We build handling machines for flat-glass works. Our customers load their cutting lines by crane, one sheet at a time, and ask for a double-sided glass loading table that takes single sheets from a pack on either side and passes them to the cutter.

1. Volume: 60 tables a year, at a works cost of at most EUR 40,000 each.
2. Glass: sheets up to 3,660 x 2,440 mm, 3 to 19 mm thick; the heaviest is 425 kg. It must not be scratched.
3. Packs: they lean 6° from upright, long edge down, on a rack foot 450 mm above the floor. Measured 1.5 m up, the pack's face is 2,050 mm from the table's middle when full and 2,350 mm when nearly used up. The racks don't move.
4. Each sheet must rise at least 80 mm off the rack's foot before it is carried away.
5. Pace: one sheet a minute, from either side.
6. The cutter takes the glass 900 mm above the floor, long edge along the line, at up to 20 m/min.
7. If the power fails or a hose bursts, the sheet must stay where it is.
8. At rest the table must fit in 5,200 x 3,200 mm, so that forklifts can change the racks. It may weigh 3.5 t, the limit of the truck that unloads it.
9. Supply: 380 V, three phases, 50 Hz, 32 A, and air at 6 bar, both brought to one point on the floor. Installed power is at most 15 kW.
10. Site: flat concrete floor without a pit; drilling is allowed. There is glass dust, and work in two shifts. The line's fence surrounds the table. An emergency stop must be in reach at both ends.
11. We are steel fabricators. Our laser cuts plate up to 25 mm, and we will pay for one moulding tool at most.

The designer's answer:

## What the heaviest sheet asks

The sheet weighs 425 × 9.81 = 4.17 kN. Lying flat on its arms, its centre is 1.26 m from the tilt axis, which gives 5.25 kN m. I estimate 2.2 kN m for the arms, so a tilt drive must give 7.45 kN m. Lifting the sheet up the pack means carrying its weight and that of the suction bars, about 5.1 kN.

## Layout: one conveyor, two banks, one carriage

| Choice | Taken | Set aside, and why |
|---|---|---|
| Reaching a receding pack | The whole table travels 700 mm each way | Sliding arms on a fixed table: ten guides, each with its load overhung |
| Tilting | Electric crank and push rod | Reducer on the tilt axis: it must carry all 7.45 kN m. Hydraulics: a power pack, and oil beside glass |
| Lifting off the pack | Parallelogram links | Linear slides: long guides in glass dust |
| Arms a side | Five, with three cups each | Three: nine cups resist only 1.8 times the weight |
| Conveyor | Wheels on cross shafts | Wide belts: they close the gaps that the arms fold into |

The cost aim settles the second side: it is the first bank and drive turned half round, with no new pieces.

## Ten arms between twelve shafts

Each bank sits 115 mm off the table's middle, so two arms, one from each side, share a gap between shafts. The cups are 160 mm across and the wheels 100 mm; 25 mm remains between them. Parked, the cups lie 36 mm below the wheel tops. Carrying glass, they pass 53 mm above.

## Holding and lifting the glass

A 160 mm cup pulls 1.7 kN at -85 kPa. With an assumed friction of 0.5, fifteen resist 15 × 1.7 × 0.5 = 12.8 kN of sliding, three times the weight.

The tilt tube and the closed bars are the vacuum main. They hold 53 l. Touch valves keep the cups shut until they meet glass, so this volume is emptied beforehand. Opened to the 80 l tank at 16 kPa, it settles at 50 kPa, and (53 + 80) / 11.1 l/s × ln(50/16) = 14 s with the 40 m³/h pump. The bank rises in about 8 s of these.

The links are 240 mm long. From 78° to 54° they lift the sheet 240 × (cos 54° - cos 78°) = 91 mm and draw it back 41 mm. The torque is 5.12 kN × 0.24 m = 1.23 kN m. A 1.5 kW motor gives 10 N m × 300 × 0.52 = 1.56 kN m. I accept the worm reducer's poor efficiency because it is cheap and sits directly on the lift shaft. Three arms hang on the longer 45 mm shaft: 738 N m on 13.8 cm³ at a pin hole is 53 MPa.

## Tilting without a jolt

The rod is 1,410 mm and the crank 335 mm. Their dead centres, at 1,075 and 1,745 mm, lie just beyond the spans at flat (1,086) and at 100° (1,735), so the glass starts and lands gently.

At flat, the rod carries 7.45 / 0.194 m = 38 kN. The crank's torque peaks at about 3.6 kN m near 20°. The 3:1 chain brings that to 1.2 kN m on a 3 kN m reducer. The motor gives 20 N m × 150 × 3, or about 8 kN m on the crank after losses, and the inverter trips at 5.2.

The tilt tube is 120 x 12 mm. By estimate, the arm farthest from the lever lags by 0.5°, or 17 mm at its outer cup. A 100 x 10 tube would double that and use most of the 53 mm.

## Keeping the carriage on its rails

At the pack, the sheet hangs 1.45 m outside the near axle: 4.17 × 1.45 = 6.0 kN m. About 2.5 t of carriage, centred some 0.35 m inside that axle, gives 8.6 kN m. The margin is 1.4. Hooks with rollers under the rails hold the carriage if a sheet sticks to the pack.

One axle can then carry nearly everything, 14.4 kN a wheel. The wheel's load acts 94 mm outside the bearing, so the 60 mm axle sees 1.35 kN m, or 89 MPa at its sprocket's pin hole. Both axles are driven, since either may be almost unloaded. A 1.1 kW motor gives 7.5 × 40 × 0.75 / 0.08 m = 2.8 kN at 0.29 m/s.

## Passing the glass on

One 08B chain turns eleven shafts and dives under idlers, clear of the folded arms. I allow 120 N m for sheet, chain and starts. The 1.1 kW gearmotor gives 7.5 × 18 less losses, about 120 N m, and 180 N m briefly. The wheels run at up to 24.5 m/min.

## Pieces and how they are made

| Family | Material | Process and what it asks |
|---|---|---|
| Frame, posts, legs | S355 and S235 tube | Sawn and welded; closed tubes need a vent |
| Drive plates, root plates, levers | S355, up to 25 mm | Laser-cut; bearing seats finished after welding |
| Crank webs, 35 mm | S355 | Beyond our laser: plasma-cut, with bored holes |
| Suction bars | S235 tube | Mitred, capped and welded airtight |
| Axles, lift shafts | 42CrMo4 bright bar | One diameter; wheels and levers are pinned on |
| Travel wheels | C45 | Turned, with tread and bore in one chucking |
| Conveyor wheels, 7,920 a year | TPU | The one moulding tool; even walls |
| Cabinet, hoods | DC01 sheet | Laser-cut and bent |

Gearmotors, chains, sealed pillow blocks, graphite-plugged bronze bushes, cups, pump and controls are bought.

## Lines to moving banks

Supply and air pass from a box on the base through a drag chain to the carriage. Another chain of 100 mm radius feeds each bank. Cables lie in trays on the frame, below the folded arms.

## Assembly and service

The base is levelled and anchored first. The carriage follows with its axles, then the hooks, travel drive and tilt drives. Complete banks are laid into split bearings. Vacuum supply, cabinet and conveyor come last. The lift shaft is in two lengths that meet inside its reducer, so with the levers' hub pins driven out they slide apart and free the reducer. The cabinet's filter mat is changed from below, behind a snap-off cover.

## Check against the brief

| Need | Verdict |
|---|---|
| 1. Cost | Not costed: prices and hours must be summed against EUR 40,000 before release. Served by one bank design used twice, one mould and standard gearmotors |
| 2. 425 kg; no scratches | Drives and cups sized for it; nitrile lips, TPU wheels and a plastic feeler tip touch the glass. Grip, marks on the glass and the bending of 3 mm sheets to be tested |
| 3. Pack at 2,050 to 2,350 mm | Met: the cups reach from 1,900 to 2,600 mm at that height |
| 4. 80 mm lift | Met: 91 mm |
| 5. One sheet a minute | To be tested; estimated at 45 s, and up to 6 s more if the carriage waits for vacuum |
| 6. 900 mm, 20 m/min | Met: 900 mm, 24.5 m/min |
| 7. Sheet stays put | Missed. Power failure: spring brakes and a check valve on each bank; holding time to be tested. Burst hose: held if it lies before that valve, lost if it lies between the valve and the cups. Before the table is released, each suction bar must get its own check valve at its port, one that can still be opened to set the glass down. How it is opened has to be worked out, since the blow-off reaches the bars only through that port, and so has the vacuum that it costs the cups. The model doesn't have these valves |
| 8. Size and mass | Met: 4,720 x 2,892 mm. Estimated at 2.7 t, to be weighed |
| 9. Supply, 15 kW | Power met: 12.5 kW. The 32 A isn't shown: inverters and pump are rated 2 × 9 + 4 × 4 + 2.7 = 36.7 A together, so which drives may run at once must be worked out |
| 10. Site, stops | Floor and stops met: anchored rails, one stop at the cabinet and two at the far end. Life in glass dust to be tested; fatigue in two shifts to be worked out at the pin holes, whose 89 and 53 MPa leave out the notch. Without the filter mat under the cabinet's air inlet, the fan would blow this dust at the inverters; the mat costs some air, so their temperature is to be tested behind it before the first delivery |
| 11. Laser, one mould | Mould met: one, for the conveyor wheels. Laser missed by the 35 mm crank webs; who plasma-cuts them must be settled |

These weak spots stay open:

- The stability margin of 1.4 rests on estimated masses; the carriage's mass and centre must be found by weighing before release.
- The loaded axle's bow takes an estimated 0.8 mm of the flanges' 2.5 mm play, to be measured under load.
- The conveyor motor has no continuous torque in reserve over my allowance; if the first table draws more, it needs a larger gearmotor.
- Arms and cranks have no full guards of their own and rely on the line's fence. The stop loop has a socket for a fence switch, so that opening the fence cuts the drives and lets the brakes fall in; whether every gate has such a switch must still be asked.

design.py (build123d, millimetres) builds the pieces and their assembly, and ends with product, the parts list, where each made piece names the folder of its shop programs. Its other words: bodies: what moves as one, the first standing still; joins: how the copies of a body hold; joints: a tree, each at 0 in the pose drawn; stops: copies that meet at the end of a range; loops: pins that close a linkage; couples: gears, screws, belts and cables; cables: drawn only; order: each copy with the way it comes from, and how far; show: about six seconds of the product at work; stands: false if it is held, hung or bolted down; mounted: what a wall, door or bench holds; carries: the load of its use; yearly: how many are made in a year; spec: the ratings, loads, sizes and flows of such a product; drives: what moves each axis; tools: tool points with their payload. Part 1 of 5:

FILE: design.py
"""Double-sided glass loading table: two banks of five tilting suction arms round a wheel conveyor, on a travelling carriage.

x runs across the table, y along the conveyor. The right bank and its drive are the left ones, turned half round the upright axis.
In a bank's own frame x runs along the arms, y along the tilt tube and z toward the glass.
"""

from math import acos, asin, atan2, cos, degrees, dist, pi, radians, sin, sqrt, tan

from build123d import *


# ---- Pose and ranges
TILT, TILT_MAX = 96, 100  # the arms' angle from flat
LIFT, LIFT_MIN, LIFT_MAX = 56, 25, 80  # the links' angle from the beam
TRAVEL = 700  # the carriage's reach to each side
PAYLOAD = 425  # kg: a sheet of 3660 x 2440 x 19

# ---- Steel tube: width, height, wall, corner radius
RAIL_TUBE, TIE_TUBE, LEG_TUBE = (60, 60, 5, 8), (60, 30, 3, 5), (100, 60, 5, 8)
FRAME_TUBE, CROSS_TUBE, POST_TUBE = (80, 100, 5, 8), (80, 140, 5, 8), (40, 40, 3, 5)
BEAM_TUBE, BAR_TUBE = (80, 80, 5, 8), (60, 60, 4, 6)
VENT_D, VENT_AT = 6, 80  # lets the air out of a tube that is welded shut
EDGE_BREAK = 0.3  # on the cut edges that a hand meets; sawn and folded pieces are deburred by hand

# ---- Base
RAIL_Y, RAIL_L, RAIL_Z = 1000, 2440, 30
STRIP_W, STRIP_T = 100, 20  # the running face
RAIL_TOP = RAIL_Z + RAIL_TUBE[1] + STRIP_T
TIE_L = 2 * RAIL_Y - RAIL_TUBE[0]
FOOT_X, FOOT_PLATE, FOOT_Y = (-1150, -400, 400, 1150), (130, 190, 15), 65
ANCHOR_X, ANCHOR_D = 45, 18  # for M16 floor anchors, outside the rails
STOP_PLATE, BUFFER, BUFFER_AT, BUFFER_STUD = (80, 58, 15), (50, 50), (12, 46), (10, 14)
INLET, INLET_SCREWS, INLET_X = (160, 50, 70), 180, 225  # junction box for supply and air, with the sockets for the line's console and fence

# ---- Carriage frame
FRAME_TOP, FRAME_X, FRAME_END, CAP_T = 550, 775, 2280, 3
FRAME_IN, FRAME_OUT, FRAME_LOW = FRAME_X - FRAME_TUBE[0] / 2, FRAME_X + FRAME_TUBE[0] / 2, FRAME_TOP - FRAME_TUBE[1]
CROSS_Y = 890
SPREADER_Y = (-2030, -1430, 1430, 2030)
FORK_X, FORK, FORK_END, FORK_HOLES, FORK_EARTH = 385, (50, 25), 2320, (2130, 2270), 2200  # carry the cabinet and the pump shelf
TRAY, TRAY_X, LONG_TRAY, SHORT_TRAY = (120, 20, 2), 670, (-2000, 1440), (1720, 2060)  # from, to; lines drop between them to the drag chain

# ---- Travel gear
CHAIN_12B = dict(pitch=19.05, roller=12.07, inner=11.68, tooth=11.1, plate=16, side=4, rows=(0,))  # ISO 606; from the gearmotor to one axle, and on to the other
AXLE_PITCHES, DRIVE_PITCHES, AXLE_TEETH, AXLE_CHAIN_Y = 50, 15, 18, 825  # on this wheelbase the carriage stands by its weight with the heaviest sheet out
AXLE_X, AXLE_D, AXLE_L = AXLE_PITCHES * CHAIN_12B["pitch"] / 2, 60, 2110
TREAD_D, TREAD_W, FLANGE_D, FLANGE_W, TRAVEL_HUB = 160, 72, 184, 12, (85, 32)
FLANGE_PLAY = 2.5  # off the strip's edge; the axle's bow under the heaviest sheet takes 0.8 of it
AXLE_Z = RAIL_TOP + TREAD_D / 2
TRAVEL_WHEEL_Y = RAIL_Y - STRIP_W / 2 - FLANGE_PLAY - FLANGE_W
AXLE_PIN_AT = 22  # from the sprocket's teeth
TRAVEL_PIN_AT = FLANGE_W + TREAD_W + TRAVEL_HUB[1] / 2
UCP212 = dict(h=69.8, length=241, width=70, bolts=184, hole=20, foot=25, hub=68, body=45, bore=60, rim=76, short=25.4, long=39.7, grub=10)
LEG_PAD, HOOK_BOLTS = (260, 80, 20), 20
LEG_PAD_Z = AXLE_Z + UCP212["h"]
LEG_L = FRAME_TOP - CROSS_TUBE[1] - LEG_PAD_Z - LEG_PAD[2]
HOOK_T, HOOK_TOE, HOOK_LUG = 20, 24, (30, 40, 25)
HOOK_X, HOOK_Z, LUG_Z = AXLE_X - LEG_PAD[0] / 2 - HOOK_T / 2, LEG_PAD_Z + LEG_PAD[2] / 2, FRAME_TOP - CROSS_TUBE[1] - HOOK_LUG[1] / 2
HOOK_NECK, HOOK_REACH = (0, 45), 63  # from the cross beam's middle
KR26 = dict(d=26, width=12, stud=10, length=23, shank=11, washer=0.6)  # runs under the strip, and keeps the carriage on it if a sheet sticks to the pack
ROLLER_Z = RAIL_TOP - STRIP_T - KR26["d"] / 2 - 0.3  # the gap is set in the play of the hook's bolts
TIE_X = [side * x for side in (-1, 1) for x in (HOOK_X, HOOK_X + TRAVEL - 22)]
CAM, CAM_TIES = (40, 20, TIE_TUBE[0]), ((2, -1), (1, 1), (3, 1))  # tie and side of the cams for home and for the two ends; each lies in the way of one switch only
STOP_X, STOP_Y = TRAVEL + HOOK_X + HOOK_T / 2 + BUFFER[1], RAIL_Y - RAIL_TUBE[0] / 2 - STOP_PLATE[0] / 2
WORM_90 = dict(centres=90, length=208, below=103, above=135, width=140, bolts=130, tap=(10, 1.5, 20), sleeve=60, stage=0, motor=176, end=480, box=-1)
TRAVEL_PLATE, TRAVEL_WINDOW, TRAVEL_TAKE_UP = (150, 255, 12), 66, 10  # the reducer slides in slots to tension its chain
TRAVEL_BOLTS, TRAVEL_SHAFT, TRAVEL_GRUB = (45, 135, 225, 315), (35, 84), (8, 16)
TRAVEL_DRIVE_Y, TRAVEL_DRIVE_Z = -965, 230
TRAVEL_DRIVE_X = AXLE_X - sqrt((DRIVE_PITCHES * CHAIN_12B["pitch"]) ** 2 - (TRAVEL_DRIVE_Z - AXLE_Z) ** 2)
SPRING_PIN, SMALL_PIN, HUB_PIN, WHEEL_PIN = (10, 80), (8, 45), (12, 70), (5, 40)  # ISO 8752
LEAD_IN = 1  # the chamfer on the ends of axles and shafts

# ---- Banks
TILT_X, TILT_Z = 1350, 550
STAGGER = 115  # each bank's middle from the table's
ARM_Y = (-1700, -1160, 0, 1160, 1700)
TUBE_D, TUBE_WALL, TUBE_L = 120, 12, 3520  # bought ground to h9, and pressed straight after welding; it is also the bank's vacuum main
TUBE_HOLE, PLUG_T, PLUG_DEPTH = TUBE_D + 0.4, 6, 25
BEAM_Z, BEAM_ROOT, BEAM_TIP, BEAM_MITRE = 106, 370, 1600, 60  # the mitred root clears the lift lever
GUSSET_T, GUSSET_R, GUSSET_HEEL, GUSSET_TOE, GUSSET_END = 10, 85, 64, 370, 520
BEAM_LOW, BEAM_TOP, BEAM_SIDE = BEAM_Z - BEAM_TUBE[1] / 2, BEAM_Z + BEAM_TUBE[1] / 2, BEAM_TUBE[0] / 2
LIFT_AT, PIN_SPAN, PIN_SKEW = (210, 86), 1350, 10  # the lift shaft; the upper pins lie a little nearer to the glass
TIP_AT = (LIFT_AT[0] + PIN_SPAN, LIFT_AT[1] + PIN_SKEW)
LIFT_D, LIFT_L = 45, 3600
LIFT_BUSH = (50, 58, 2.5)  # seat, flange, flange thickness
LINK_L, LINK_W, LINK_T = 240, 38, 8
CHEEK_R, CHEEK_TIP, CHEEK_T, HUB_D = 41, 21, 6, 70
PIN_D, PIN_HEAD = 20, (28, 4)
SLEEVE_D, PIN_BUSH, LONG_SLEEVE, SHORT_SLEEVE = 35, (25, 60), 86, 66
SIDE_PLAY = 0.5
HUB_L = SHORT_SLEEVE + 2 * SIDE_PLAY
LONG_GRIP, SHORT_GRIP = LONG_SLEEVE + 2 * (SIDE_PLAY + LINK_T), HUB_L + 2 * CHEEK_T
BAR_FOOT, BAR_TIP, BAR_MITRE = -280, 1820, 30  # from the lower pin, on the bar's centre line
BAR_FACE = BAR_TUBE[1] / 2
BAR_PINS = ((0, -PIN_SKEW / 2), (PIN_SPAN, PIN_SKEW / 2))
CUP_X, CUP_D, CUP_H, CUP_REACH = (-195, 780, 1660), 160, 48, 88  # reach: from the bar's face to the lip
BOSS, PORT_BOSS = (24, 14, 32, 4), (18, 4, 24, 8)  # spigot and flange of a cup's boss and of the hose's
BOSS_THREAD = (16, 1.5)
HOSE_X, FEELER_X, STRAP_X = 440, 545, (670, 930)
FEELER_LEAD, FEELER_BODY = 30, 70  # the tip's lead on the cups' lips; the length of its threaded body
RANGER_X = (200, 1050)  # two rangers on the middle bar measure the pack's distance and its lean
G14, G12 = (13.16, 1.337), (20.96, 1.814)  # G1/4 and G1/2 ports
VALVE_ANGLE, VALVE_L = 98, 50
FEED_Y, FEED_ANGLE = 640, 78  # the vacuum feed of the tube
VALVE_PLATE, BANK_BOX_Y, BANK_VALVE_Y = (100, 510, 8), 200, 430  # sensor box and vacuum valve ride on the tube, beyond all that flexes
WORM_130 = dict(centres=130, length=292, below=147, above=188, width=170, bolts=215, tap=(12, 1.75, 21), sleeve=70, stage=205, motor=176, end=680, box=1)
LIFT_DRIVE_Y = -595
LIFT_BOLTS = [22.5 + 45 * k for k in range(8)]
TORQUE_ARM_T, TORQUE_RING, TORQUE_EYE, TORQUE_EYE_R = 15, (250, 130), (15, 130), 42  # the reducer rides on the shaft, and this arm holds it against turning
ARM_BUSH = (16, 40, 60, 50)  # rubber bush: bore, inner sleeve, outside, length
TORQUE_LUG_T, TORQUE_LUG_R, TORQUE_SLOT = 15, 32, 6
KEY_14 = (14, 9, 200, 5.5)  # DIN 6885 A: width, height, length, depth in the shaft
LIFT_JOINT, LIFT_KEYWAY_L = LIFT_DRIVE_Y - 15, 140  # the lift shaft's two lengths meet on this key in the reducer, and share it by their loads

# ---- Tilt bearings: two a bank, so that they need no lining up
SHELL_PLAY, DOWEL = 0.3, (21, 20, 2)  # light spring pins (DIN 7346) round the screws carry the cap's shear
BLOCK, BLOCK_BOLTS, BLOCK_LEAD, SHELL = (210, 80, 50), 85, 2, (130, 144, 4)  # half a housing; shell seat, flange, flange thickness
END_PLATE, END_PLATE_DROP = (100, 260, 30), 25
FRAME_REACH = TILT_X - BLOCK[1] - END_PLATE[2]
BEARING_Y = (-CROSS_Y, CROSS_Y)
COLLAR_D, COLLAR_T = 150, 10
COLLAR_Y = CROSS_Y + BLOCK[2] / 2 + SHELL[2] + SIDE_PLAY

# ---- Tilt drive of the left bank
LEVER_AT, LEVER_R, LEVER_T, LEVER_GAP = (410, 150), 50, 15, 66
FLAG_ANGLE, FLAG_R, FLAG_CORNER, FLAG_BLEND = -89, 160, 5, 30  # this sector keeps the raised limit switch made from flat on, and leaves it at the end of the range
ROD_Y, ROD_L, ROD_D, ROD_WALL = 783, 1410, 60, 6
ROD_PIN, ROD_HEAD, EYE_D, EYE_W, EYE_L, ROD_THREAD = 35, (45, 5), 82, 25, 140, (36, 3)  # rod end SA35
ROD_NUT_AT, ROD_NUT, ROD_PLUG = 72, (55, 18), (15, 40)
SPACER_D, SPACER_L = 48, (LEVER_GAP - EYE_W) / 2 - 0.5
CRANK_AT = (145, 655)
CRANK_R, WEB_T, WEB_ROOT, WEB_TIP, WEB_Y = 335, 35, 74, 60, 715  # the dead centres lie just beyond flat and raised
CRANK_SPIGOT, PIN_SPIGOT, SPIGOT_L, PIN_COLLAR = 90, 60, 30, 70  # the spigots are shrunk into the web before they are welded; the pin only at its end
SHRINK = 0.08  # interference of the spigots and of the sprocket's seat
KEY_32 = (32, 18, 63, 11)  # DIN 6885 A: width, height, length, depth in the shaft
CRANK_COLLAR, SPROCKET_SEAT, SEAT_L = (140, 4), 130, 70  # the journals run in bearings like the tilt tube's
JOURNAL_L = BLOCK[2] + 2 * (SHELL[2] + SIDE_PLAY)
SEAT_Y = WEB_Y - CRANK_COLLAR[1] - JOURNAL_L - SEAT_L
JOURNAL_Y = (SEAT_Y + SEAT_L + JOURNAL_L / 2, SEAT_Y - JOURNAL_L / 2)  # front, rear
SADDLE_POCKET = 15  # the housing sits in it, and its shoulders take the rod's thrust off the screws
SADDLE = (BLOCK[2], CRANK_AT[1] - BLOCK[1] - FRAME_TOP + SADDLE_POCKET, 270)  # carries a crank bearing
DRIVE_PLATE_T, REAR_PLATE_Y, BELLY = 25, 551, (300, 100)
FRONT_PLATE_Y = JOURNAL_Y[0] - DRIVE_PLATE_T / 2  # centred under its bearing, with a land for the saddle's fillet weld on each side
TOOLING_HOLES, TOOLING_D = ((-400, 460), (500, 460)), 25  # on the front plate's neutral line; they hold it down while its edges are broken
PINION_AT, REDUCER_FLANGE, REDUCER_PILOT, REDUCER_BOLTS, REDUCER_SHAFT = (429, 433), (350, 18), 250, 300, (60, 120)
FLANGE_SPACER_T, PINION_WINDOW, FLANGE_SLOT, TILT_TAKE_UP = 6, 150, 18.5, 20  # a jack screw pushes the gearmotor along slots, which takes up 2 % of the chain
JACK_LUG, TILT_JACK, TENSION_JACK = (30, 30, 25), (12, 70, 12), (12, 200, 32)  # the screws: diameter, length, from the tip to the lug
CHAIN_20B = dict(pitch=31.75, roller=19.05, inner=19.56, tooth=18.2, plate=26, side=7, rows=(-18.2, 18.2))  # ISO 606
CRANK_TEETH, PINION_TEETH, TILT_CHAIN_Y = 36, 12, SEAT_Y + SEAT_L / 2
PINION_HUB, PINION_GRUB, MOTOR_GRUB = 92, (10, 16), (6, 10)  # set screws of the keyed sprockets
GUARD_R, GUARD_T, GUARD_W, GUARD_Y, GUARD_SLOPE, GUARD_LEGS = 212, 2, 78, 586, 57, (480, 190)
GUARD_BAR, GUARD_SCREW = 25, 20  # the screws' distance from the guard's ends

# ---- Conveyor
CONVEY_Z, WHEEL_D = 900, 100
SHAFT_Z, SHAFT_D, SHAFT_L = CONVEY_Z - WHEEL_D / 2, 30, 2200
SHAFT_Y = (-2250, -1970, -1430, -CROSS_Y, -530, -270, 270, 530, CROSS_Y, 1430, 1970, 2250)
WHEEL_PITCH, WHEEL_END, WHEEL_FIRST = 225, 1085, 860  # the first shaft idles and has no sprocket
WHEEL_HUB, WHEEL_WEB, WHEEL_TREAD, WHEEL_BORE = (40, 30), 5, (12, 5), SHAFT_D + 0.2
WHEEL_PIN_AT = 9.5  # each wheel slides on and is pinned on its inner side
KP006 = dict(h=36, length=133, width=26, bolts=106, hole=11, foot=12, hub=34, body=22, bore=30, rim=40, short=11, long=22, grub=5)
BLOCK_X, POST_X, PAD_T, PAD_L, PAD_IN, PAD_OUT = 805, 785, 12, 148, 760, 822
PAD_Z = SHAFT_Z - KP006["h"] - PAD_T
CHAIN_08B = dict(pitch=12.7, roller=8.51, inner=7.75, tooth=7.2, plate=11.8, side=4, rows=(0,))  # ISO 606
TEETH, CHAIN_X, SPROCKET_HUB, SPROCKET_PIN = 15, -860, (46, 26), 15
HOOD_R, HOOD_T, HOOD_W, HOOD_FLARE, HOOD_FOOT, HOOD_X = 43, 2, 50, 15, 16, 824
HOOD_SCREW, HOOD_NOTCH = 66, 59
IDLER_Z, IDLER_OFF, IDLER_BORE, IDLER_W, STUB_D = 495, 85, 15, 12, 25  # the chain dives under the folded arms
IDLER_PAD = (50, 84, 15)  # spreads a stub's load over the side tube's wall
CORNER_AT, TENSION_AT, TENSION_PLATE = (-2020, 475), (2240, 280), (70, 420, IDLER_PAD[2])  # the chain returns under the cross beams
TENSION_SLOT, TENSION_END = 130, 30  # takes up ten pitches; then ten are taken out at the connecting link
FEED_DRIVE_Y, FEED_DRIVE_H, FEED_PLATE, FEED_BOLTS = 400, 90, (165, 160, 12), (130, 110)
FEED_SHAFT = 25
RISER = (50, 25, 140)  # lifts the motor plate over the cable tray
FEED_DRIVE_X, FEED_PLATE_Z = -FRAME_OUT + 90, FRAME_TOP + RISER[1]
FEED_DRIVE_Z = FEED_PLATE_Z + FEED_PLATE[2] + FEED_DRIVE_H

# ---- Drag chains: to the left bank, and from the base to the carriage
DRAG_H, DRAG_W = 34, 80  # outside; 25 x 65 inside, with a separator between the lines
LOOP_Y, LOOP_R = ARM_Y[-1] - STAGGER, 100  # as the bank folds, its chain rolls up into the frame, under the end arm
LOOP_SPARE = 110  # links that lie straight at its fixed end, and pay out as the bank tilts on to the end of its range
LOOP_END = (390, 38)  # on the bank
LOOP_START = (-630, TILT_Z + LOOP_END[1] - 2 * LOOP_R)  # on the carriage (x, z)
CLAMP, CLAMP_SCREWS, CLAMP_PAD_T, STAND_W = (24, 104, 36), 90, 10, 50
LINES = {"hose": (16, -21), "motor": (12, -2), "trunk": (9, 13), "air": (8, 26)}  # diameter, and place across the chain
SUPPLY_LINES = dict(zip(("mains", "signal", "data", "air"), LINES.values()))
SUPPLY_X, SUPPLY_Y, SUPPLY_R = 130, SPREADER_Y[1], 175  # both ends of the supply's chain, with the carriage at home
TROUGH, TROUGH_X = (120, 40, 6), (-630, 160)  # the channel that it lies in; from, to
TROUGH_Z = FRAME_LOW - CLAMP_PAD_T - CLAMP[2] - 2 * SUPPLY_R - TROUGH[2]
BRACKET, BRACKET_X = (50, 10), (-560, 60)  # carry it from the rail

# ---- Switches
TAB, TAB_HOLE, SWITCH_D, SWITCH_L = (40, 45, 6), 25, 18, 60  # M18 x 1 switches
SWITCH_NUT = (24, 4)
TILT_SWITCH_X, TILT_SWITCH_Y, TILT_SWITCH_OUT = (-1088, -1208), 866, 31  # the limits, flat and raised, 4 off the tilt lever's face
LIFT_SWITCH_X, TAB_LAP = (187, 423), 10  # the limits, out and parked
ENCODER = (58, 30)  # absolute, multi-turn, on the tail of each tilt, lift and travel motor
SWITCH_POST = (40, 10, 260)
STATION, STATION_Z = (68, 68, 53), 680  # an emergency stop on each of the last posts
HUB_BOX, BOX_X, BOX_SCREWS, BOX_LUG = (150, 50, 30), 450, 170, 7  # sensor boxes and brake resistors sit on the spreaders
SOCKETS, SOCKET_DEPTH, M12_PLUG = [(x, y) for x in (-54, -18, 18, 54) for y in (-12, 12)], 8, (15, 36)  # IEC 61076-2-101, A-coded
SOCKETS_USED = ((0, 2, 4, 5, 6, 7), (0, 2, 4, 5, 6), range(8), range(8))  # of the far box, the near box and the two banks' boxes

# ---- Cabinet
CAB_W, CAB_FRONT, CAB_BACK, CAB_LOW, CAB_TOP, CAB_T = 1440, -2330, -2070, 250, 785, 2
CAB_BEVEL, BEND_R = (98, 70), 2
CAB_H, CAB_MID = CAB_TOP - CAB_LOW - 2 * CAB_T, (CAB_TOP + CAB_LOW) / 2
SILL, MULLION, DOOR_GAP = (20, 16), (40, 20), 1.6
DOOR_W, DOOR_H, DOOR_DEEP, DOOR_T, DOOR_PIVOT = 614, CAB_H - 2 * SILL[1] - 2 * DOOR_GAP, 20, 1.5, 10
DOOR_PIVOT_X, DOOR_PIVOT_HOLE = DOOR_GAP / 2 + DOOR_W - DOOR_PIVOT, 6.3
SILL_L = 2 * (DOOR_GAP / 2 + DOOR_W)
LOCK_AT, LOCK, LOCK_HOLE, LOCK_SCREWS = (48, 510), (26, 120, 10), 22.5, 90
LAMP_AT, LAMP_D, LAMP_POLE, LAMP_BODY, LAMP_TIER, LAMP_SCREWS = (190, -2170), 50, 90, 50, 45, 40
LAMP_HOLE = 14  # takes the foot's cable bush
PANEL_HOLE, KEY_Z, STOP_AT, SIDE_Y = 22.5, 735, (-2110, 700), -2195  # 22 mm panel switches
ISOLATOR_AT, ISOLATOR, ISOLATOR_PLATE, ISOLATOR_SCREWS = (-2185, 725), (58, 58, 50), (64, 64, 6), (48, 48)  # in the right wall
AIR_Z, AIR_SCREWS = 690, 40
GLAND_AT, GLAND_HOLE = ((650, 600), (692, 600), (650, 650), (692, 650), (650, 700), (612, 700), (612, 650), (612, 600), (650, 390)), 25.5
EARTH_AT, DOOR_EARTH_X, LUG_T, LUG_L = (150, -FORK_EARTH), -240, 1, 28  # earth studs on the floor and on each door
FAN, FAN_AT, FAN_SCREWS, FAN_THROAT = (120, 120, 38), (-530, -2195), (105, 105), 114  # blows up at the inverters
FAN_FILTER, FILTER_SEAT = (124, 124, 12), 4  # keeps glass dust out, under the floor; the fan's screws hold it by its seat
GRILLE_HOLE, GRILLE_PITCH, OUTLET_Z, OUTLET_COUNT = 9, 13, 760, 60  # air inlet in the floor, outlet in the back
PANEL, PANEL_X, PANEL_STUDS, STANDOFF = (540, 440, 4), 320, (490, 400), (16, 18)
DIN_Z, DIN_L, DIN_SCREWS, DUCT = (115, -125), 500, 470, (500, 40, 50)  # EN 60715 rail 35 x 7.5
DUCT_Z, DUCT_SLOT = -25, (10, 20)  # its slots' width and pitch
CONTROLS = {  # width, height, depth; panel, rail and place along it
    "Tilt inverter": ((100, 180, 150), 0, 0, (-180, -76)),
    "Small inverter": ((60, 160, 135), 0, 0, (8, 72, 136, 200)),
    "Main breaker": ((54, 82, 72), 0, 1, (-195,)),
    "Contactor": ((45, 80, 90), 0, 1, (-130, -80)),
    "Pump starter": ((45, 120, 95), 0, 1, (-20,)),
    "Brake relays": ((110, 80, 60), 0, 1, (75,)),
    "Control breaker": ((18, 82, 72), 0, 1, (140,)),
    "Power supply": ((60, 125, 115), 0, 1, (185,)),
    "PLC": ((175, 100, 80), 1, 0, (-100,)),
    "Safety relay": ((24, 100, 115), 1, 0, (40,)),
    "Branch breaker": ((54, 82, 72), 1, 0, (90, 146, 202)),
    "Terminals": ((400, 50, 45), 1, 1, (0,)),
}

# ---- Vacuum supply: the pump on a shelf at the far end, the tank behind the far cross beam
SHELF, SHELF_Y, PUMP_X, PUMP_BOLTS = (860, 260, 8), 2200, -250, (180, 220)
TANK_D, TANK_L, TANK_Y, TANK_BOLTS, TANK_OUTLET = 300, 1200, 1230, (2 * FORK_X, 140), 30  # 80 l, half as much again as a bank holds; its outlets below the axis
TANK_BAR_L = 300

# ---- Standard fasteners
HEX_HEAD = {6: (10, 4), 8: (13, 5.3), 10: (16, 6.4), 12: (18, 7.5), 16: (24, 10)}  # ISO 4017: across flats, height
NUT = {6: (10, 5.2), 12: (18, 10.8), 16: (24, 14.8)}  # ISO 4032
WASHER = {10: (10.5, 20, 2), 12: (13, 24, 2.5), 16: (17, 30, 3)}  # ISO 7089
CIRCLIP = {15: (14.3, 1, 3), 20: (19, 1.2, 3.5), 35: (33, 1.5, 5)}  # DIN 471: groove, thickness, width
PIN_END, FORK_PLAY = 5, 0.6  # beyond a circlip's groove; between a welded fork and its circlip
RUN, DRIVE_FIT = 0.04, 0.04  # running play and interference, on the diameter
# Screws of M10 and over are of class 10.9. All screws are set with medium thread locker; pipe threads and levellers with thread sealant.

UP = (Align.CENTER, Align.CENTER, Align.MIN)
DOWN = (Align.CENTER, Align.CENTER, Align.MAX)
X, Y, Z = Vector(1, 0, 0), Vector(0, 1, 0), Vector(0, 0, 1)
SIDES = (-1, 1)


# ================================================================ geometry that follows from the sizes
def polar(r, angle, centre=(0, 0)):
    return centre[0] + r * cos(radians(angle)), centre[1] + r * sin(radians(angle))


def turned(point, angle, centre=(0, 0)):
    return polar(point[1], angle + 90, polar(point[0], angle, centre))


def heading(a, b):
    return degrees(atan2(b[1] - a[1], b[0] - a[0]))


def grid(size, centre=(0, 0)):
    return [(centre[0] + i * size[0] / 2, centre[1] + j * size[1] / 2) for i in SIDES for j in SIDES]


def pair(spacing):
    return [(side * spacing / 2, 0) for side in SIDES]


def pitch_r(chain, teeth):
    return chain["pitch"] / 2 / sin(pi / teeth)


def loop_headings(wheels):
    """The heading on which a band leaves each wheel (x, y, r). It runs anticlockwise; r is negative for a wheel outside the loop."""
    return [heading(a, b) + degrees(asin((a[2] - b[2]) / dist(a[:2], b[:2]))) for a, b in zip(wheels, wheels[1:] + wheels[:1])]


def wraps(wheels):
    """For each wheel: where the band meets it, as an angle about its centre, and how far it goes round."""
    out = loop_headings(wheels)
    return [(a - 90, (b - a) % 360) if w[2] > 0 else (a + 90, -((a - b) % 360)) for w, a, b in zip(wheels, out[-1:] + out, out)]


def flats(steps, t):
    """Start and heading of each flat of a bent strip. steps: flat length, (angle, inner radius), flat length, ..."""
    at, angle, out = (0, 0), 0, []
    for step in steps:
        if isinstance(step, tuple):
            r = step[1] + t if step[0] > 0 else -step[1]
            at, angle = polar(r, angle + step[0] - 90, polar(r, angle + 90, at)), angle + step[0]
        else:
            out.append((at, angle))
            at = polar(step, angle, at)
    return out


def on_flat(steps, t, k, along, across):
    """A place on the upper face of a strip's k-th flat."""
    start, angle = flats(steps, t)[k]
    x, z = turned((along, t), angle, start)
    return Pos(x, across, z) * Rot(0, -angle, 0)


LEVER_PIN = turned(LEVER_AT, TILT, (-TILT_X, TILT_Z))
ROD_SPAN = dist(CRANK_AT, LEVER_PIN)
CRANK_ANGLE = heading(CRANK_AT, LEVER_PIN) + degrees(acos((CRANK_R**2 + ROD_SPAN**2 - ROD_L**2) / (2 * CRANK_R * ROD_SPAN)))
CRANK_PIN = polar(CRANK_R, CRANK_ANGLE, CRANK_AT)
LOWER_PIN, UPPER_PIN = polar(LINK_L, LIFT, LIFT_AT), polar(LINK_L, LIFT, TIP_AT)
ROD_TUBE_AT = ROD_NUT_AT + ROD_NUT[1] + ROD_PLUG[0]
ROD_TUBE_L = ROD_L - 2 * ROD_TUBE_AT

GAPS = list(zip(SHAFT_Y[1:], SHAFT_Y[2:]))
DIVES = [[] if a < FEED_DRIVE_Y < b else [(a + b) / 2] if b - a < 4 * IDLER_OFF else [a + IDLER_OFF, b - IDLER_OFF] for a, b in GAPS]
IDLER_Y = [y for dive in DIVES for y in dive]
SPROCKET_R = pitch_r(CHAIN_08B, TEETH)
CHAIN_TOP = [(y, SHAFT_Z, SPROCKET_R) for y in SHAFT_Y[1:]] + [(y, IDLER_Z, -SPROCKET_R) for y in IDLER_Y] + [(FEED_DRIVE_Y, FEED_DRIVE_Z, -SPROCKET_R)]
CONVEYOR_LOOP = [(*CORNER_AT, SPROCKET_R), (*TENSION_AT, SPROCKET_R)] + sorted(CHAIN_TOP, reverse=True)
TRAVEL_LOOP = [(side * AXLE_X, AXLE_Z, pitch_r(CHAIN_12B, AXLE_TEETH)) for side in SIDES]
DRIVE_LOOP = [(TRAVEL_DRIVE_X, TRAVEL_DRIVE_Z, pitch_r(CHAIN_12B, AXLE_TEETH)), TRAVEL_LOOP[1]]
TILT_LOOP = [(*CRANK_AT, pitch_r(CHAIN_20B, CRANK_TEETH)), (*PINION_AT, pitch_r(CHAIN_20B, PINION_TEETH))]

GUARD_STEPS = [GUARD_LEGS[0], (90 + GUARD_SLOPE, GUARD_R), GUARD_LEGS[1]]
GUARD_HOLES = [(0, GUARD_SCREW, GUARD_W / 2, 9), (1, GUARD_LEGS[1] - GUARD_SCREW, GUARD_W / 2, 9)]  # flat, along, across, diameter
HOOD_BEND = 90 - HOOD_FLARE
HOOD_LEG = (KP006["h"] + (HOOD_R + HOOD_T) * cos(radians(HOOD_BEND)) - HOOD_T - BEND_R * (1 - cos(radians(HOOD_BEND)))) / sin(radians(HOOD_BEND))
HOOD_STEPS = [HOOD_FOOT, (HOOD_BEND, BEND_R), HOOD_LEG, (-2 * HOOD_BEND, HOOD_R), HOOD_LEG, (HOOD_BEND, BEND_R), HOOD_FOOT]
HOOD_HALF = (flats(HOOD_STEPS, HOOD_T)[-1][0][0] + HOOD_FOOT) / 2
HOOD_HOLES = [(0, HOOD_HALF - HOOD_SCREW, HOOD_W / 2, 6.6), (3, HOOD_FOOT - HOOD_HALF + HOOD_SCREW, HOOD_W / 2, 6.6)]
BEVEL_ANGLE, SETBACK = degrees(atan2(*CAB_BEVEL)), BEND_R + CAB_T
BEVEL_SETBACK = SETBACK * tan(radians(BEVEL_ANGLE / 2))
BEVEL_FLAT, SIDE_FLAT, BACK_FLAT = dist((0, 0), CAB_BEVEL) - BEVEL_SETBACK, CAB_BACK - CAB_FRONT - CAB_BEVEL[1] - SETBACK - BEVEL_SETBACK, CAB_W - 2 * SETBACK
SHELL_STEPS = [BEVEL_FLAT, (BEVEL_ANGLE, BEND_R), SIDE_FLAT, (90, BEND_R), BACK_FLAT, (90, BEND_R), SIDE_FLAT, (BEVEL_ANGLE, BEND_R), BEVEL_FLAT]
SHELL_Z, SIDE_AT = CAB_LOW + CAB_T, CAB_BACK - SETBACK - SIDE_Y  # the shell runs from the left bevel round the back to the right one
GLANDS = [(side * x, z) for side in SIDES for x, z in GLAND_AT]
KEY_HOLE = (0, BEVEL_FLAT * 2 / 3, KEY_Z - SHELL_Z, PANEL_HOLE)
STOP_HOLE, ISOLATOR_HOLE = [(3, CAB_BACK - SETBACK - y, z - SHELL_Z, d) for (y, z), d in ((STOP_AT, PANEL_HOLE), (ISOLATOR_AT, 12))]
ISOLATOR_HOLES = [ISOLATOR_HOLE, *[(3, *at, 4.5) for at in grid(ISOLATOR_SCREWS, ISOLATOR_HOLE[1:3])]]
AIR_HOLES = [(1, SIDE_FLAT - SIDE_AT + side * AIR_SCREWS / 2, AIR_Z - SHELL_Z, 5.5) for side in SIDES]
FITTING_HOLES = [KEY_HOLE, STOP_HOLE, *AIR_HOLES, *[(2, BACK_FLAT / 2 + x, z - SHELL_Z, GLAND_HOLE) for x, z in GLANDS]]
SHELL_HOLES = FITTING_HOLES + ISOLATOR_HOLES + [(2, BACK_FLAT / 2 + (k - (OUTLET_COUNT - 1) / 2) * GRILLE_PITCH, OUTLET_Z - SHELL_Z, GRILLE_HOLE) for k in range(OUTLET_COUNT)]

CLAMP_HOLES = [(0, side * CLAMP_SCREWS / 2) for side in SIDES]
LOOP_BENDS = [(LOOP_START[0] + CLAMP[0] / 2 + LOOP_SPARE, LOOP_START[1] + LOOP_R, LOOP_R),
              (*turned((LOOP_END[0] + CLAMP[0] / 2, LOOP_END[1] - LOOP_R), TILT, (-TILT_X, TILT_Z)), LOOP_R)]
LOOP_HEADINGS = (0, loop_headings(LOOP_BENDS)[0], TILT + 180)  # at its start, between the bends, at its end


def in_bend(k, share):
    """Place and heading in the drag chain's k-th bend, a share of the way round."""
    angle = LOOP_HEADINGS[k] + share * (LOOP_HEADINGS[k + 1] - LOOP_HEADINGS[k])
    return polar(LOOP_R, angle - 90, LOOP_BENDS[k]), angle


def wheel_x(shaft):
    """The eleven wheels of a shaft, from left to right."""
    outer = WHEEL_FIRST if shaft == 0 else 4 * WHEEL_PITCH
    return [-WHEEL_END, -outer, *[k * WHEEL_PITCH for k in range(-3, 4)], outer, WHEEL_END]


# Holes of plates: (x, y)
TRAVEL_HOLES = [polar(WORM_90["bolts"] / 2, a) for a in TRAVEL_BOLTS]
TORQUE_ARM_HOLES = [polar(WORM_130["bolts"] / 2, a, LIFT_AT) for a in LIFT_BOLTS]
VALVE_PLATE_HOLES = [(0, y + x) for y in (BANK_BOX_Y, BANK_VALVE_Y) for x, _ in pair(BOX_SCREWS)]
FOOT_HOLES = [(0, side * FOOT_Y) for side in SIDES]
HOOK_HOLES = [(side * HOOK_BOLTS, HOOK_Z) for side in SIDES] + [(0, LUG_Z)]
END_PLATE_HOLES = [(0, side * BLOCK_BOLTS) for side in SIDES]
REDUCER_HOLES = [polar(REDUCER_BOLTS / 2, 45 + 90 * k) for k in range(4)]
PAD_HOLES = [(BLOCK_X - POST_X, side * KP006["bolts"] / 2) for side in SIDES]
HOOD_PAD_HOLES = [(HOOD_X + HOOD_W / 2 - POST_X, side * HOOD_SCREW) for side in SIDES]
PANEL_RAIL_HOLES = [(x, z) for z in (*DIN_Z, DUCT_Z) for x, _ in pair(DIN_SCREWS)]
SHELF_HOLES = grid(PUMP_BOLTS, (PUMP_X, 0))
FORK_SCREWS = [(side * FORK_X, y) for side in SIDES for y in FORK_HOLES]
FORK_START = SPREADER_Y[-1] - POST_TUBE[0] / 2 - 10
FAN_HOLES = grid(FAN_SCREWS)
GRILLE = [polar(row * GRILLE_PITCH, 60 * k / row, FAN_AT) for row in (2, 3, 4) for k in range(6 * row)]
LAMP_HOLES = [(LAMP_AT[0] + x, LAMP_AT[1]) for x, _ in pair(LAMP_SCREWS)]


# Holes that are drilled in a jig: mouth, direction, diameter, depth
def vent(section):
    return [((0, section[1] / 2, VENT_AT), -Y, VENT_D, section[2] + 2)]


def cross_hole(d, z, size, way=X):
    return [(way * (d / 2) + Z * z, -way, size, d)]


RAIL_HOLES = [((-RAIL_TUBE[0] / 2, 0, RAIL_L / 2 + INLET_X + x), X, 5, RAIL_TUBE[2] + 2) for x, _ in pair(INLET_SCREWS)]
SPREADER_HOLES = [((0, FRAME_TUBE[1] / 2, FRAME_IN + side * BOX_X + x), -Y, 5, FRAME_TUBE[2] + 2) for side in SIDES for x, _ in pair(BOX_SCREWS)]
FORK_TAPS = [((0, FORK[1] / 2, y - FORK_START), -Y, d, FORK[1]) for y, d in zip((*FORK_HOLES, FORK_EARTH), (10, 10, 6))]
TANK_BAR_HOLES = [((0, FORK[1] / 2, SPREADER_Y[2] - TANK_Y + y), -Y, 11, FORK[1]) for y, _ in pair(TANK_BOLTS[1])]
TROUGH_TAPS = [((y, TROUGH[2], SUPPLY_X - TROUGH_X[0]), -Y, 6, TROUGH[2]) for _, y in CLAMP_HOLES]
AXLE_PINS = [side * z for side in SIDES for z in (TRAVEL_WHEEL_Y + TRAVEL_PIN_AT, AXLE_CHAIN_Y - AXLE_PIN_AT)]
AXLE_HOLES = [h for z in AXLE_PINS for h in cross_hole(AXLE_D, z, SPRING_PIN[0], Y)]
SHAFT_HOLES = cross_hole(SHAFT_D, CHAIN_X + SPROCKET_PIN, SMALL_PIN[0], Y)
IDLE_WHEEL_HOLES, DRIVEN_WHEEL_HOLES = [[h for x in wheel_x(k) for h in cross_hole(SHAFT_D, x - SIDES[x > 0] * WHEEL_PIN_AT, WHEEL_PIN[0], Y)] for k in (0, 1)]
WHEEL_HOLE = cross_hole(WHEEL_HUB[0], WHEEL_PIN_AT, WHEEL_PIN[0], Y)


def lift_shaft(side):
    """Length, middle, cross holes and keyway's middle of the lift shaft on one side of its drive; its z is the bank's -y."""
    ends = (LIFT_JOINT + side * SIDE_PLAY, side * LIFT_L / 2)
    middle = sum(ends) / 2
    holes = [h for y in ARM_Y if side * (y - LIFT_JOINT) > 0 for h in cross_hole(LIFT_D, middle - y, HUB_PIN[0], Y)]
    return abs(ends[1] - ends[0]), middle, holes, middle - LIFT_DRIVE_Y - side * ((KEY_14[2] - LIFT_KEYWAY_L) / 2 + SIDE_PLAY)


TUBE_PORTS = [((*polar(TUBE_D / 2, VALVE_ANGLE), -y), Vector(*polar(-1, VALVE_ANGLE)), G14[0], TUBE_WALL + 3) for y in ARM_Y]
TUBE_FEED = [((*polar(TUBE_D / 2, FEED_ANGLE), -FEED_Y), Vector(*polar(-1, FEED_ANGLE)), G12[0], TUBE_WALL + 3)]
BEAM_HOLES = [((TIP_AT[0], BEAM_SIDE, TIP_AT[1] - BEAM_Z), -Y, SLEEVE_D, BEAM_TUBE[0])]
BAR_HOLES = [((x, BAR_TUBE[0] / 2, z), -Y, SLEEVE_D, BAR_TUBE[0]) for x, z in BAR_PINS] + [((x, 0, BAR_FACE), -Z, BOSS[0], BAR_TUBE[2] + 2) for x in CUP_X]
BAR_PORT = [((HOSE_X, BAR_TUBE[0] / 2, 0), -Y, PORT_BOSS[0], BAR_TUBE[2] + 2)]
BLOCK_HOLES = [((side * BLOCK_BOLTS, BLOCK[1], BLOCK[2] / 2), -Y, 17.5, BLOCK[1]) for side in SIDES]
DOWEL_SEATS = [((side * BLOCK_BOLTS, 0, BLOCK[2] / 2), Y, DOWEL[0], DOWEL[1] / 2 + 1) for side in SIDES]
ROLLER_SEAT = [((HOOK_REACH, ROLLER_Z, HOOK_T / 2), -X, KR26["stud"], KR26["shank"])]  # 10 H7, for the stud's plain shank
ROLLER_TAP = [((HOOK_REACH - KR26["shank"], ROLLER_Z, HOOK_T / 2), -X, KR26["stud"], KR26["length"] - KR26["shank"] + 9)]
LUG_TAP = [((0, 0, HOOK_LUG[2]), -Z, 10, HOOK_LUG[2])]
JACK_TAP = [((0, 0, JACK_LUG[2]), -Z, TILT_JACK[0], JACK_LUG[2])]
HOOK_TAPS = [((-LEG_PAD[0] / 2, side * HOOK_BOLTS, LEG_PAD[2] / 2), X, 10, 25) for side in SIDES]
SADDLE_TAPS = [((0, SADDLE[1] / 2 - SADDLE_POCKET, side * BLOCK_BOLTS), -Y, 16, SADDLE[1] - SADDLE_POCKET) for side in SIDES]
GUARD_BAR_L = GUARD_Y + GUARD_W - REAR_PLATE_Y - DRIVE_PLATE_T
GUARD_BAR_TAP = [((GUARD_BAR / 2, 0, GUARD_BAR_L - GUARD_W / 2), -X, 8, GUARD_BAR)]
SILL_HOLES = [((0, SILL[1] / 2, side * DOOR_PIVOT_X), -Y, 6, SILL[1]) for side in SIDES]
CATCH_X, CATCH_D = -12, 16  # a magnet holds the left door; all that is behind it is finger-safe (IP2X)
MULLION_TAP = [((CATCH_X, MULLION[1] / 2, CAB_H / 2), -Y, 5, MULLION[1])]


# ================================================================ shared features
def drill(holes):
    """Cuts holes (mouth, direction, diameter, depth) into the part that is being built."""
    for at, way, d, depth in holes:
        with Locations(Plane(Vector(at) - Vector(way), z_dir=way)):
            Cylinder(d / 2, depth + 1, align=UP, mode=Mode.SUBTRACT)


def pierce(points, d):
    """Cuts round holes out of the sketch that is being built."""
    with Locations(*points):
        Circle(d / 2, mode=Mode.SUBTRACT)


def band(wheels, out=0):
    """The face inside a band round wheels (x, y, r); a corner is a wheel of radius 0."""
    ends = []
    with BuildSketch(mode=Mode.PRIVATE) as face:
        with BuildLine():
            for (x, y, r), (start, wrap) in zip(wheels, wraps(wheels)):
                points = [polar(abs(r + out), start + wrap * k / 2, (x, y)) for k in range(3)]
                if r:
                    ThreePointArc(*points)
                ends.append(points)
            for a, b in zip(ends, ends[1:] + ends[:1]):
                Line(a[2], b[0])
        make_face()
    return face.sketch


def half_section(*corners):
    """Half the section of a turned piece, from its corners (r, z) or (r, z, chamfer)."""
    points = []
    for before, corner, after in zip(corners[-1:] + corners, corners, corners[1:] + corners[:1]):
        points += [polar(corner[2], heading(corner, other), corner) for other in (before, after)] if len(corner) > 2 else [corner]
    with BuildSketch(Plane.XZ, mode=Mode.PRIVATE) as section:
        with BuildLine():
            Polyline(*points, close=True)
        make_face()
    return section.sketch


def tube_section(section, plane=Plane.XY):
    w, h, wall, r = section
    with BuildSketch(plane, mode=Mode.PRIVATE) as face:
        RectangleRounded(w, h, r)
        RectangleRounded(w - 2 * wall, h - 2 * wall, r - wall, mode=Mode.SUBTRACT)
    return face.sketch


def box_tube(section, length, holes=()):
    with BuildPart() as tube:
        extrude(tube_section(section), amount=length, dir=Z)
        drill(holes)
    return tube.part


def flat_bar(w, h, length, holes=(), align=UP):
    with BuildPart() as bar:
        Box(w, h, length, align=align)
        chamfer(bar.faces().filter_by(Plane.XY).edges(), EDGE_BREAK)
        drill(holes)
    return bar.part


def round_bar(d, length, holes=()):
    with BuildPart() as bar:
        Cylinder(d / 2, length)
        chamfer(bar.edges().filter_by(GeomType.CIRCLE), LEAD_IN)
        drill(holes)
    return bar.part


def channel(section, ends, holes=()):
    w, h, wall = section
    with BuildPart() as part:
        with BuildSketch():
            Rectangle(w, h, align=(Align.CENTER, Align.MIN))
            with Locations((0, wall)):
                Rectangle(w - 2 * wall, h, align=(Align.CENTER, Align.MIN), mode=Mode.SUBTRACT)
        extrude(amount=ends[1] - ends[0])
        chamfer(part.faces().filter_by(Plane.XY).edges(), EDGE_BREAK)
        drill(holes)
    return part.part


def plate(size, corner, *holes, centre=(0, 0)):
    """A flat plate (length, width, thickness) with rounded corners; holes: (points, diameter)."""
    with BuildPart() as part:
        with BuildSketch():
            with Locations(centre):
                RectangleRounded(size[0], size[1], corner) if corner else Rectangle(size[0], size[1])
            for points, d in holes:
                pierce(points, d)
        extrude(amount=size[2])
    return part.part


def ring(outside, bore, length, edge=0.5, holes=()):
    with BuildPart() as part:
        revolve(half_section((bore / 2, 0, edge), (outside / 2, 0, edge), (outside / 2, length, edge), (bore / 2, length, edge)), Axis.Z)
        drill(holes)
    return part.part


def bent_strip(steps, t, width, holes):
    """Sheet that starts along +x with its underside on z = 0 and is bent about lines along y."""
    faces = [[turned((along, side), angle, start) for (start, angle), length in zip(flats(steps, t), steps[::2]) for along in (0, length)] for side in (0, t)]
    with BuildPart() as strip:
        with BuildSketch(Plane.XZ):
            with BuildLine():
                for points in faces:
                    for k, (a, b) in enumerate(zip(points, points[1:])):
                        RadiusArc(a, b, -dist(a, b) / 2 / sin(radians(steps[k][0] / 2))) if k % 2 else Line(a, b)
                for end in (0, -1):
                    Line(faces[0][end], faces[1][end])
            make_face()
        extrude(amount=width, dir=Y)
        for k, along, across, d in holes:
            with Locations(on_flat(steps, t, k, along, across)):
                Cylinder(d / 2, t, align=DOWN, mode=Mode.SUBTRACT)
    return strip.part


def grooved_end(d, at):
    """The corners of a pin's end: a DIN 471 groove that begins at z = at, and a lead-in."""
    groove, thick, _ = CIRCLIP[d]
    r, end = (d - RUN) / 2, at + thick + 0.1
    return [(r, at), (groove / 2, at), (groove / 2, end), (r, end), (r, at + thick + PIN_END, 1), (0, at + thick + PIN_END)]


def headed_pin(d, head, seat, grip):
    """A pivot pin that is driven into the link under its head and has a circlip behind the other."""
    tight = (d + DRIVE_FIT) / 2
    with BuildPart() as pin:
        revolve(half_section((0, -head[1]), (head[0] / 2, -head[1], 1), (head[0] / 2, 0), (tight, 0), (tight, seat - 1), ((d - RUN) / 2, seat), *grooved_end(d, grip)), Axis.Z)
    return pin.part


# ================================================================ base
def make_rail_beam():
    with BuildPart() as beam:
        add(box_tube(RAIL_TUBE, RAIL_L, RAIL_HOLES))
        ends = beam.edges().group_by(Axis.Z)
        chamfer(ends[0] + ends[-1], EDGE_BREAK)
    return beam.part


def make_rail_strip():
    return flat_bar(STRIP_W, STRIP_T, RAIL_L)


def make_base_tie():
    return box_tube(TIE_TUBE, TIE_L, vent(TIE_TUBE))


def make_foot_plate():
    return plate(FOOT_PLATE, 10, (FOOT_HOLES, 16), ([(side * ANCHOR_X, -FOOT_Y) for side in SIDES], ANCHOR_D))


def make_stop_plate():
    return plate(STOP_PLATE, 0, ([BUFFER_AT], BUFFER_STUD[0]), centre=(0, STOP_PLATE[1] / 2))


def make_chain_trough():
    return channel(TROUGH, TROUGH_X, TROUGH_TAPS)


BRACKET_L = TROUGH[0] / 2 - SUPPLY_Y - RAIL_Y - RAIL_TUBE[0] / 2


def make_trough_bracket():
    return flat_bar(*BRACKET, BRACKET_L)


# ================================================================ carriage frame
CROSS_L, SIDE_MIDDLE_L = 2 * FRAME_REACH, 2 * CROSS_Y - CROSS_TUBE[0]
SIDE_END_L = FRAME_END - CAP_T - CROSS_Y - CROSS_TUBE[0] / 2
POST_L, HANGER_L, FORK_L = PAD_Z - FRAME_TOP, FRAME_LOW - CAB_LOW, FORK_END - FORK_START


def make_cross_beam():
    return box_tube(CROSS_TUBE, CROSS_L, vent(CROSS_TUBE))


def make_middle_side_tube():
    return box_tube(FRAME_TUBE, SIDE_MIDDLE_L, vent(FRAME_TUBE))


def make_end_side_tube():
    return box_tube(FRAME_TUBE, SIDE_END_L, vent(FRAME_TUBE))


def make_side_cap():
    return plate((*FRAME_TUBE[:2], CAP_T), FRAME_TUBE[3])


def make_spreader():
    return box_tube(FRAME_TUBE, 2 * FRAME_IN, SPREADER_HOLES + vent(FRAME_TUBE))


def make_end_plate():
    return plate(END_PLATE, 0, (END_PLATE_HOLES, 16), centre=(0, -END_PLATE_DROP))


def make_leg():
    return box_tube(LEG_TUBE, LEG_L, vent(LEG_TUBE))


def make_leg_pad():
    with BuildPart() as pad:
        with BuildSketch():
            Rectangle(*LEG_PAD[:2])
            pierce(pair(UCP212["bolts"]), 16)
        extrude(amount=LEG_PAD[2])
        drill(HOOK_TAPS)
    return pad.part


def make_hook():
    """Carries a roller and meets a buffer. x runs outward from the cross beam's middle, y is the height over the floor."""
    low, top, half = ROLLER_Z - HOOK_TOE / 2, LUG_Z + HOOK_LUG[1] / 2 - 2, LEG_PAD[1] / 2
    with BuildPart() as hook:
        with BuildSketch() as outline:
            Polygon((-half, top), (-half, HOOK_Z - 20), (HOOK_NECK[0], HOOK_Z - 80), (HOOK_NECK[0], low), (HOOK_REACH, low),
                    (HOOK_REACH, low + HOOK_TOE), (HOOK_NECK[1], low + HOOK_TOE), (HOOK_NECK[1], top), align=None)
            fillet(outline.vertices(), 3)
            pierce(HOOK_HOLES, 11)
        extrude(amount=HOOK_T)
        drill(ROLLER_SEAT + ROLLER_TAP)
    return hook.part


def make_hook_lug():
    return flat_bar(*HOOK_LUG, LUG_TAP)


def make_travel_plate():
    """Hangs under the cross beam and carries the travel reducer by its face."""
    with BuildPart() as part:
        with BuildSketch() as outline:
            with Locations((0, FRAME_TOP - CROSS_TUBE[1] - TRAVEL_DRIVE_Z)):
                Rectangle(*TRAVEL_PLATE[:2], align=(Align.CENTER, Align.MAX))
            fillet(outline.vertices().group_by(Axis.Y)[0], 10)
            SlotCenterToCenter(TRAVEL_TAKE_UP, TRAVEL_WINDOW, mode=Mode.SUBTRACT)
            with Locations(*TRAVEL_HOLES):
                SlotCenterToCenter(TRAVEL_TAKE_UP, 11, mode=Mode.SUBTRACT)
        extrude(amount=TRAVEL_PLATE[2])
    return part.part


def make_axle():
    return round_bar(AXLE_D, AXLE_L, AXLE_HOLES)


TRAVEL_WHEEL_HOLE = cross_hole(TRAVEL_HUB[0], TRAVEL_PIN_AT, SPRING_PIN[0], Y)

def make_travel_wheel():
    tread, end, bore = FLANGE_W + TREAD_W, FLANGE_W + TREAD_W + TRAVEL_HUB[1], (AXLE_D + RUN) / 2
    with BuildPart() as wheel:
        revolve(half_section((bore, 0, 1), (FLANGE_D / 2, 0, 2), (FLANGE_D / 2, FLANGE_W, 3), (TREAD_D / 2, FLANGE_W), (TREAD_D / 2, tread, 2),
                             (TRAVEL_HUB[0] / 2, tread), (TRAVEL_HUB[0] / 2, end, 1), (bore, end, 1)), Axis.Z)
        drill(TRAVEL_WHEEL_HOLE)
    return wheel.part


def make_hanger():
    return box_tube(POST_TUBE, HANGER_L, vent(POST_TUBE))


def make_fork():
    return flat_bar(*FORK, FORK_L, FORK_TAPS)


def make_tank_bar():
    return flat_bar(*FORK, TANK_BAR_L, TANK_BAR_HOLES)


def make_pump_shelf():
    return plate(SHELF, 10, (SHELF_HOLES, 8), ([(x, y - SHELF_Y) for x, y in FORK_SCREWS], 11))


def make_cable_tray():
    return channel(TRAY, LONG_TRAY)


def make_short_tray():
    return channel(TRAY, SHORT_TRAY)


def make_switch_tab():
    return plate(TAB, 0, ([(0, TAB_HOLE)], SWITCH_D), centre=(0, TAB[1] / 2))


def make_switch_cam():
    return flat_bar(*CAM)


def make_switch_post():
    return flat_bar(*SWITCH_POST)


def make_clamp_stand():
    """Hangs from a spreader and carries the drag chain's fixed end; x and y are the left side's y and z."""
    back, front, top = SPREADER_Y[2] - STAND_W / 2, SPREADER_Y[2] + STAND_W / 2, LOOP_START[1] - CLAMP[2] / 2 - CLAMP_PAD_T
    end = LOOP_Y + CLAMP[1] / 2
    with BuildPart() as stand:
        with BuildSketch() as outline:
            Polygon((back, FRAME_LOW), (back, top - STAND_W), (end, top - STAND_W), (end, top), (front, top), (front, FRAME_LOW), align=None)
            fillet(outline.vertices().sort_by(Axis.Y)[:4], 5)
        extrude(amount=CLAMP_PAD_T)
    return stand.part


# ================================================================ tilt drive
def drive_plate():
    """Spans the side tubes and carries a crank bearing; x and y are the left drive's x and z."""
    belly = [(CRANK_AT[0] + side * BELLY[0], FRAME_LOW - BELLY[1]) for side in SIDES]
    with BuildSketch(mode=Mode.PRIVATE) as outline:
        Polygon((-FRAME_IN, FRAME_TOP), (-FRAME_IN, FRAME_LOW), *belly, (FRAME_IN, FRAME_LOW), (FRAME_IN, FRAME_TOP), align=None)
    return outline.sketch


def make_front_drive_plate():
    with BuildPart() as part:
        with BuildSketch():
            add(drive_plate())
            pierce(TOOLING_HOLES, TOOLING_D)
        extrude(amount=DRIVE_PLATE_T)
    return part.part


def make_rear_drive_plate():
    with BuildPart() as part:
        with BuildSketch():
            add(drive_plate())
            with Locations((PINION_AT[0] + TILT_TAKE_UP / 2, PINION_AT[1])):
                SlotCenterToCenter(TILT_TAKE_UP, REDUCER_FLANGE[0] + 20)
                SlotCenterToCenter(TILT_TAKE_UP, PINION_WINDOW, mode=Mode.SUBTRACT)
                with Locations(*REDUCER_HOLES):
                    SlotCenterToCenter(TILT_TAKE_UP, FLANGE_SLOT, mode=Mode.SUBTRACT)
        extrude(amount=DRIVE_PLATE_T)
    return part.part


def make_flange_spacer():
    """Fills the height of the reducer's pilot, so that the flange can slide."""
    with BuildPart() as spacer:
        with BuildSketch():
            Circle(REDUCER_FLANGE[0] / 2)
            pierce([(0, 0)], REDUCER_PILOT + 0.5)
            pierce(REDUCER_HOLES, 17.5)
        extrude(amount=FLANGE_SPACER_T)
    return spacer.part


def make_bearing_saddle():
    with BuildPart() as saddle:
        Box(*SADDLE)
        with Locations((0, SADDLE[1] / 2, 0)):
            Box(SADDLE[0], 2 * SADDLE_POCKET, BLOCK[0] + 2 * RUN, mode=Mode.SUBTRACT)
        drill(SADDLE_TAPS)
    return saddle.part


def make_jack_lug():
    return flat_bar(*JACK_LUG, JACK_TAP)


CRANK_KEY_AT = WEB_Y - TILT_CHAIN_Y
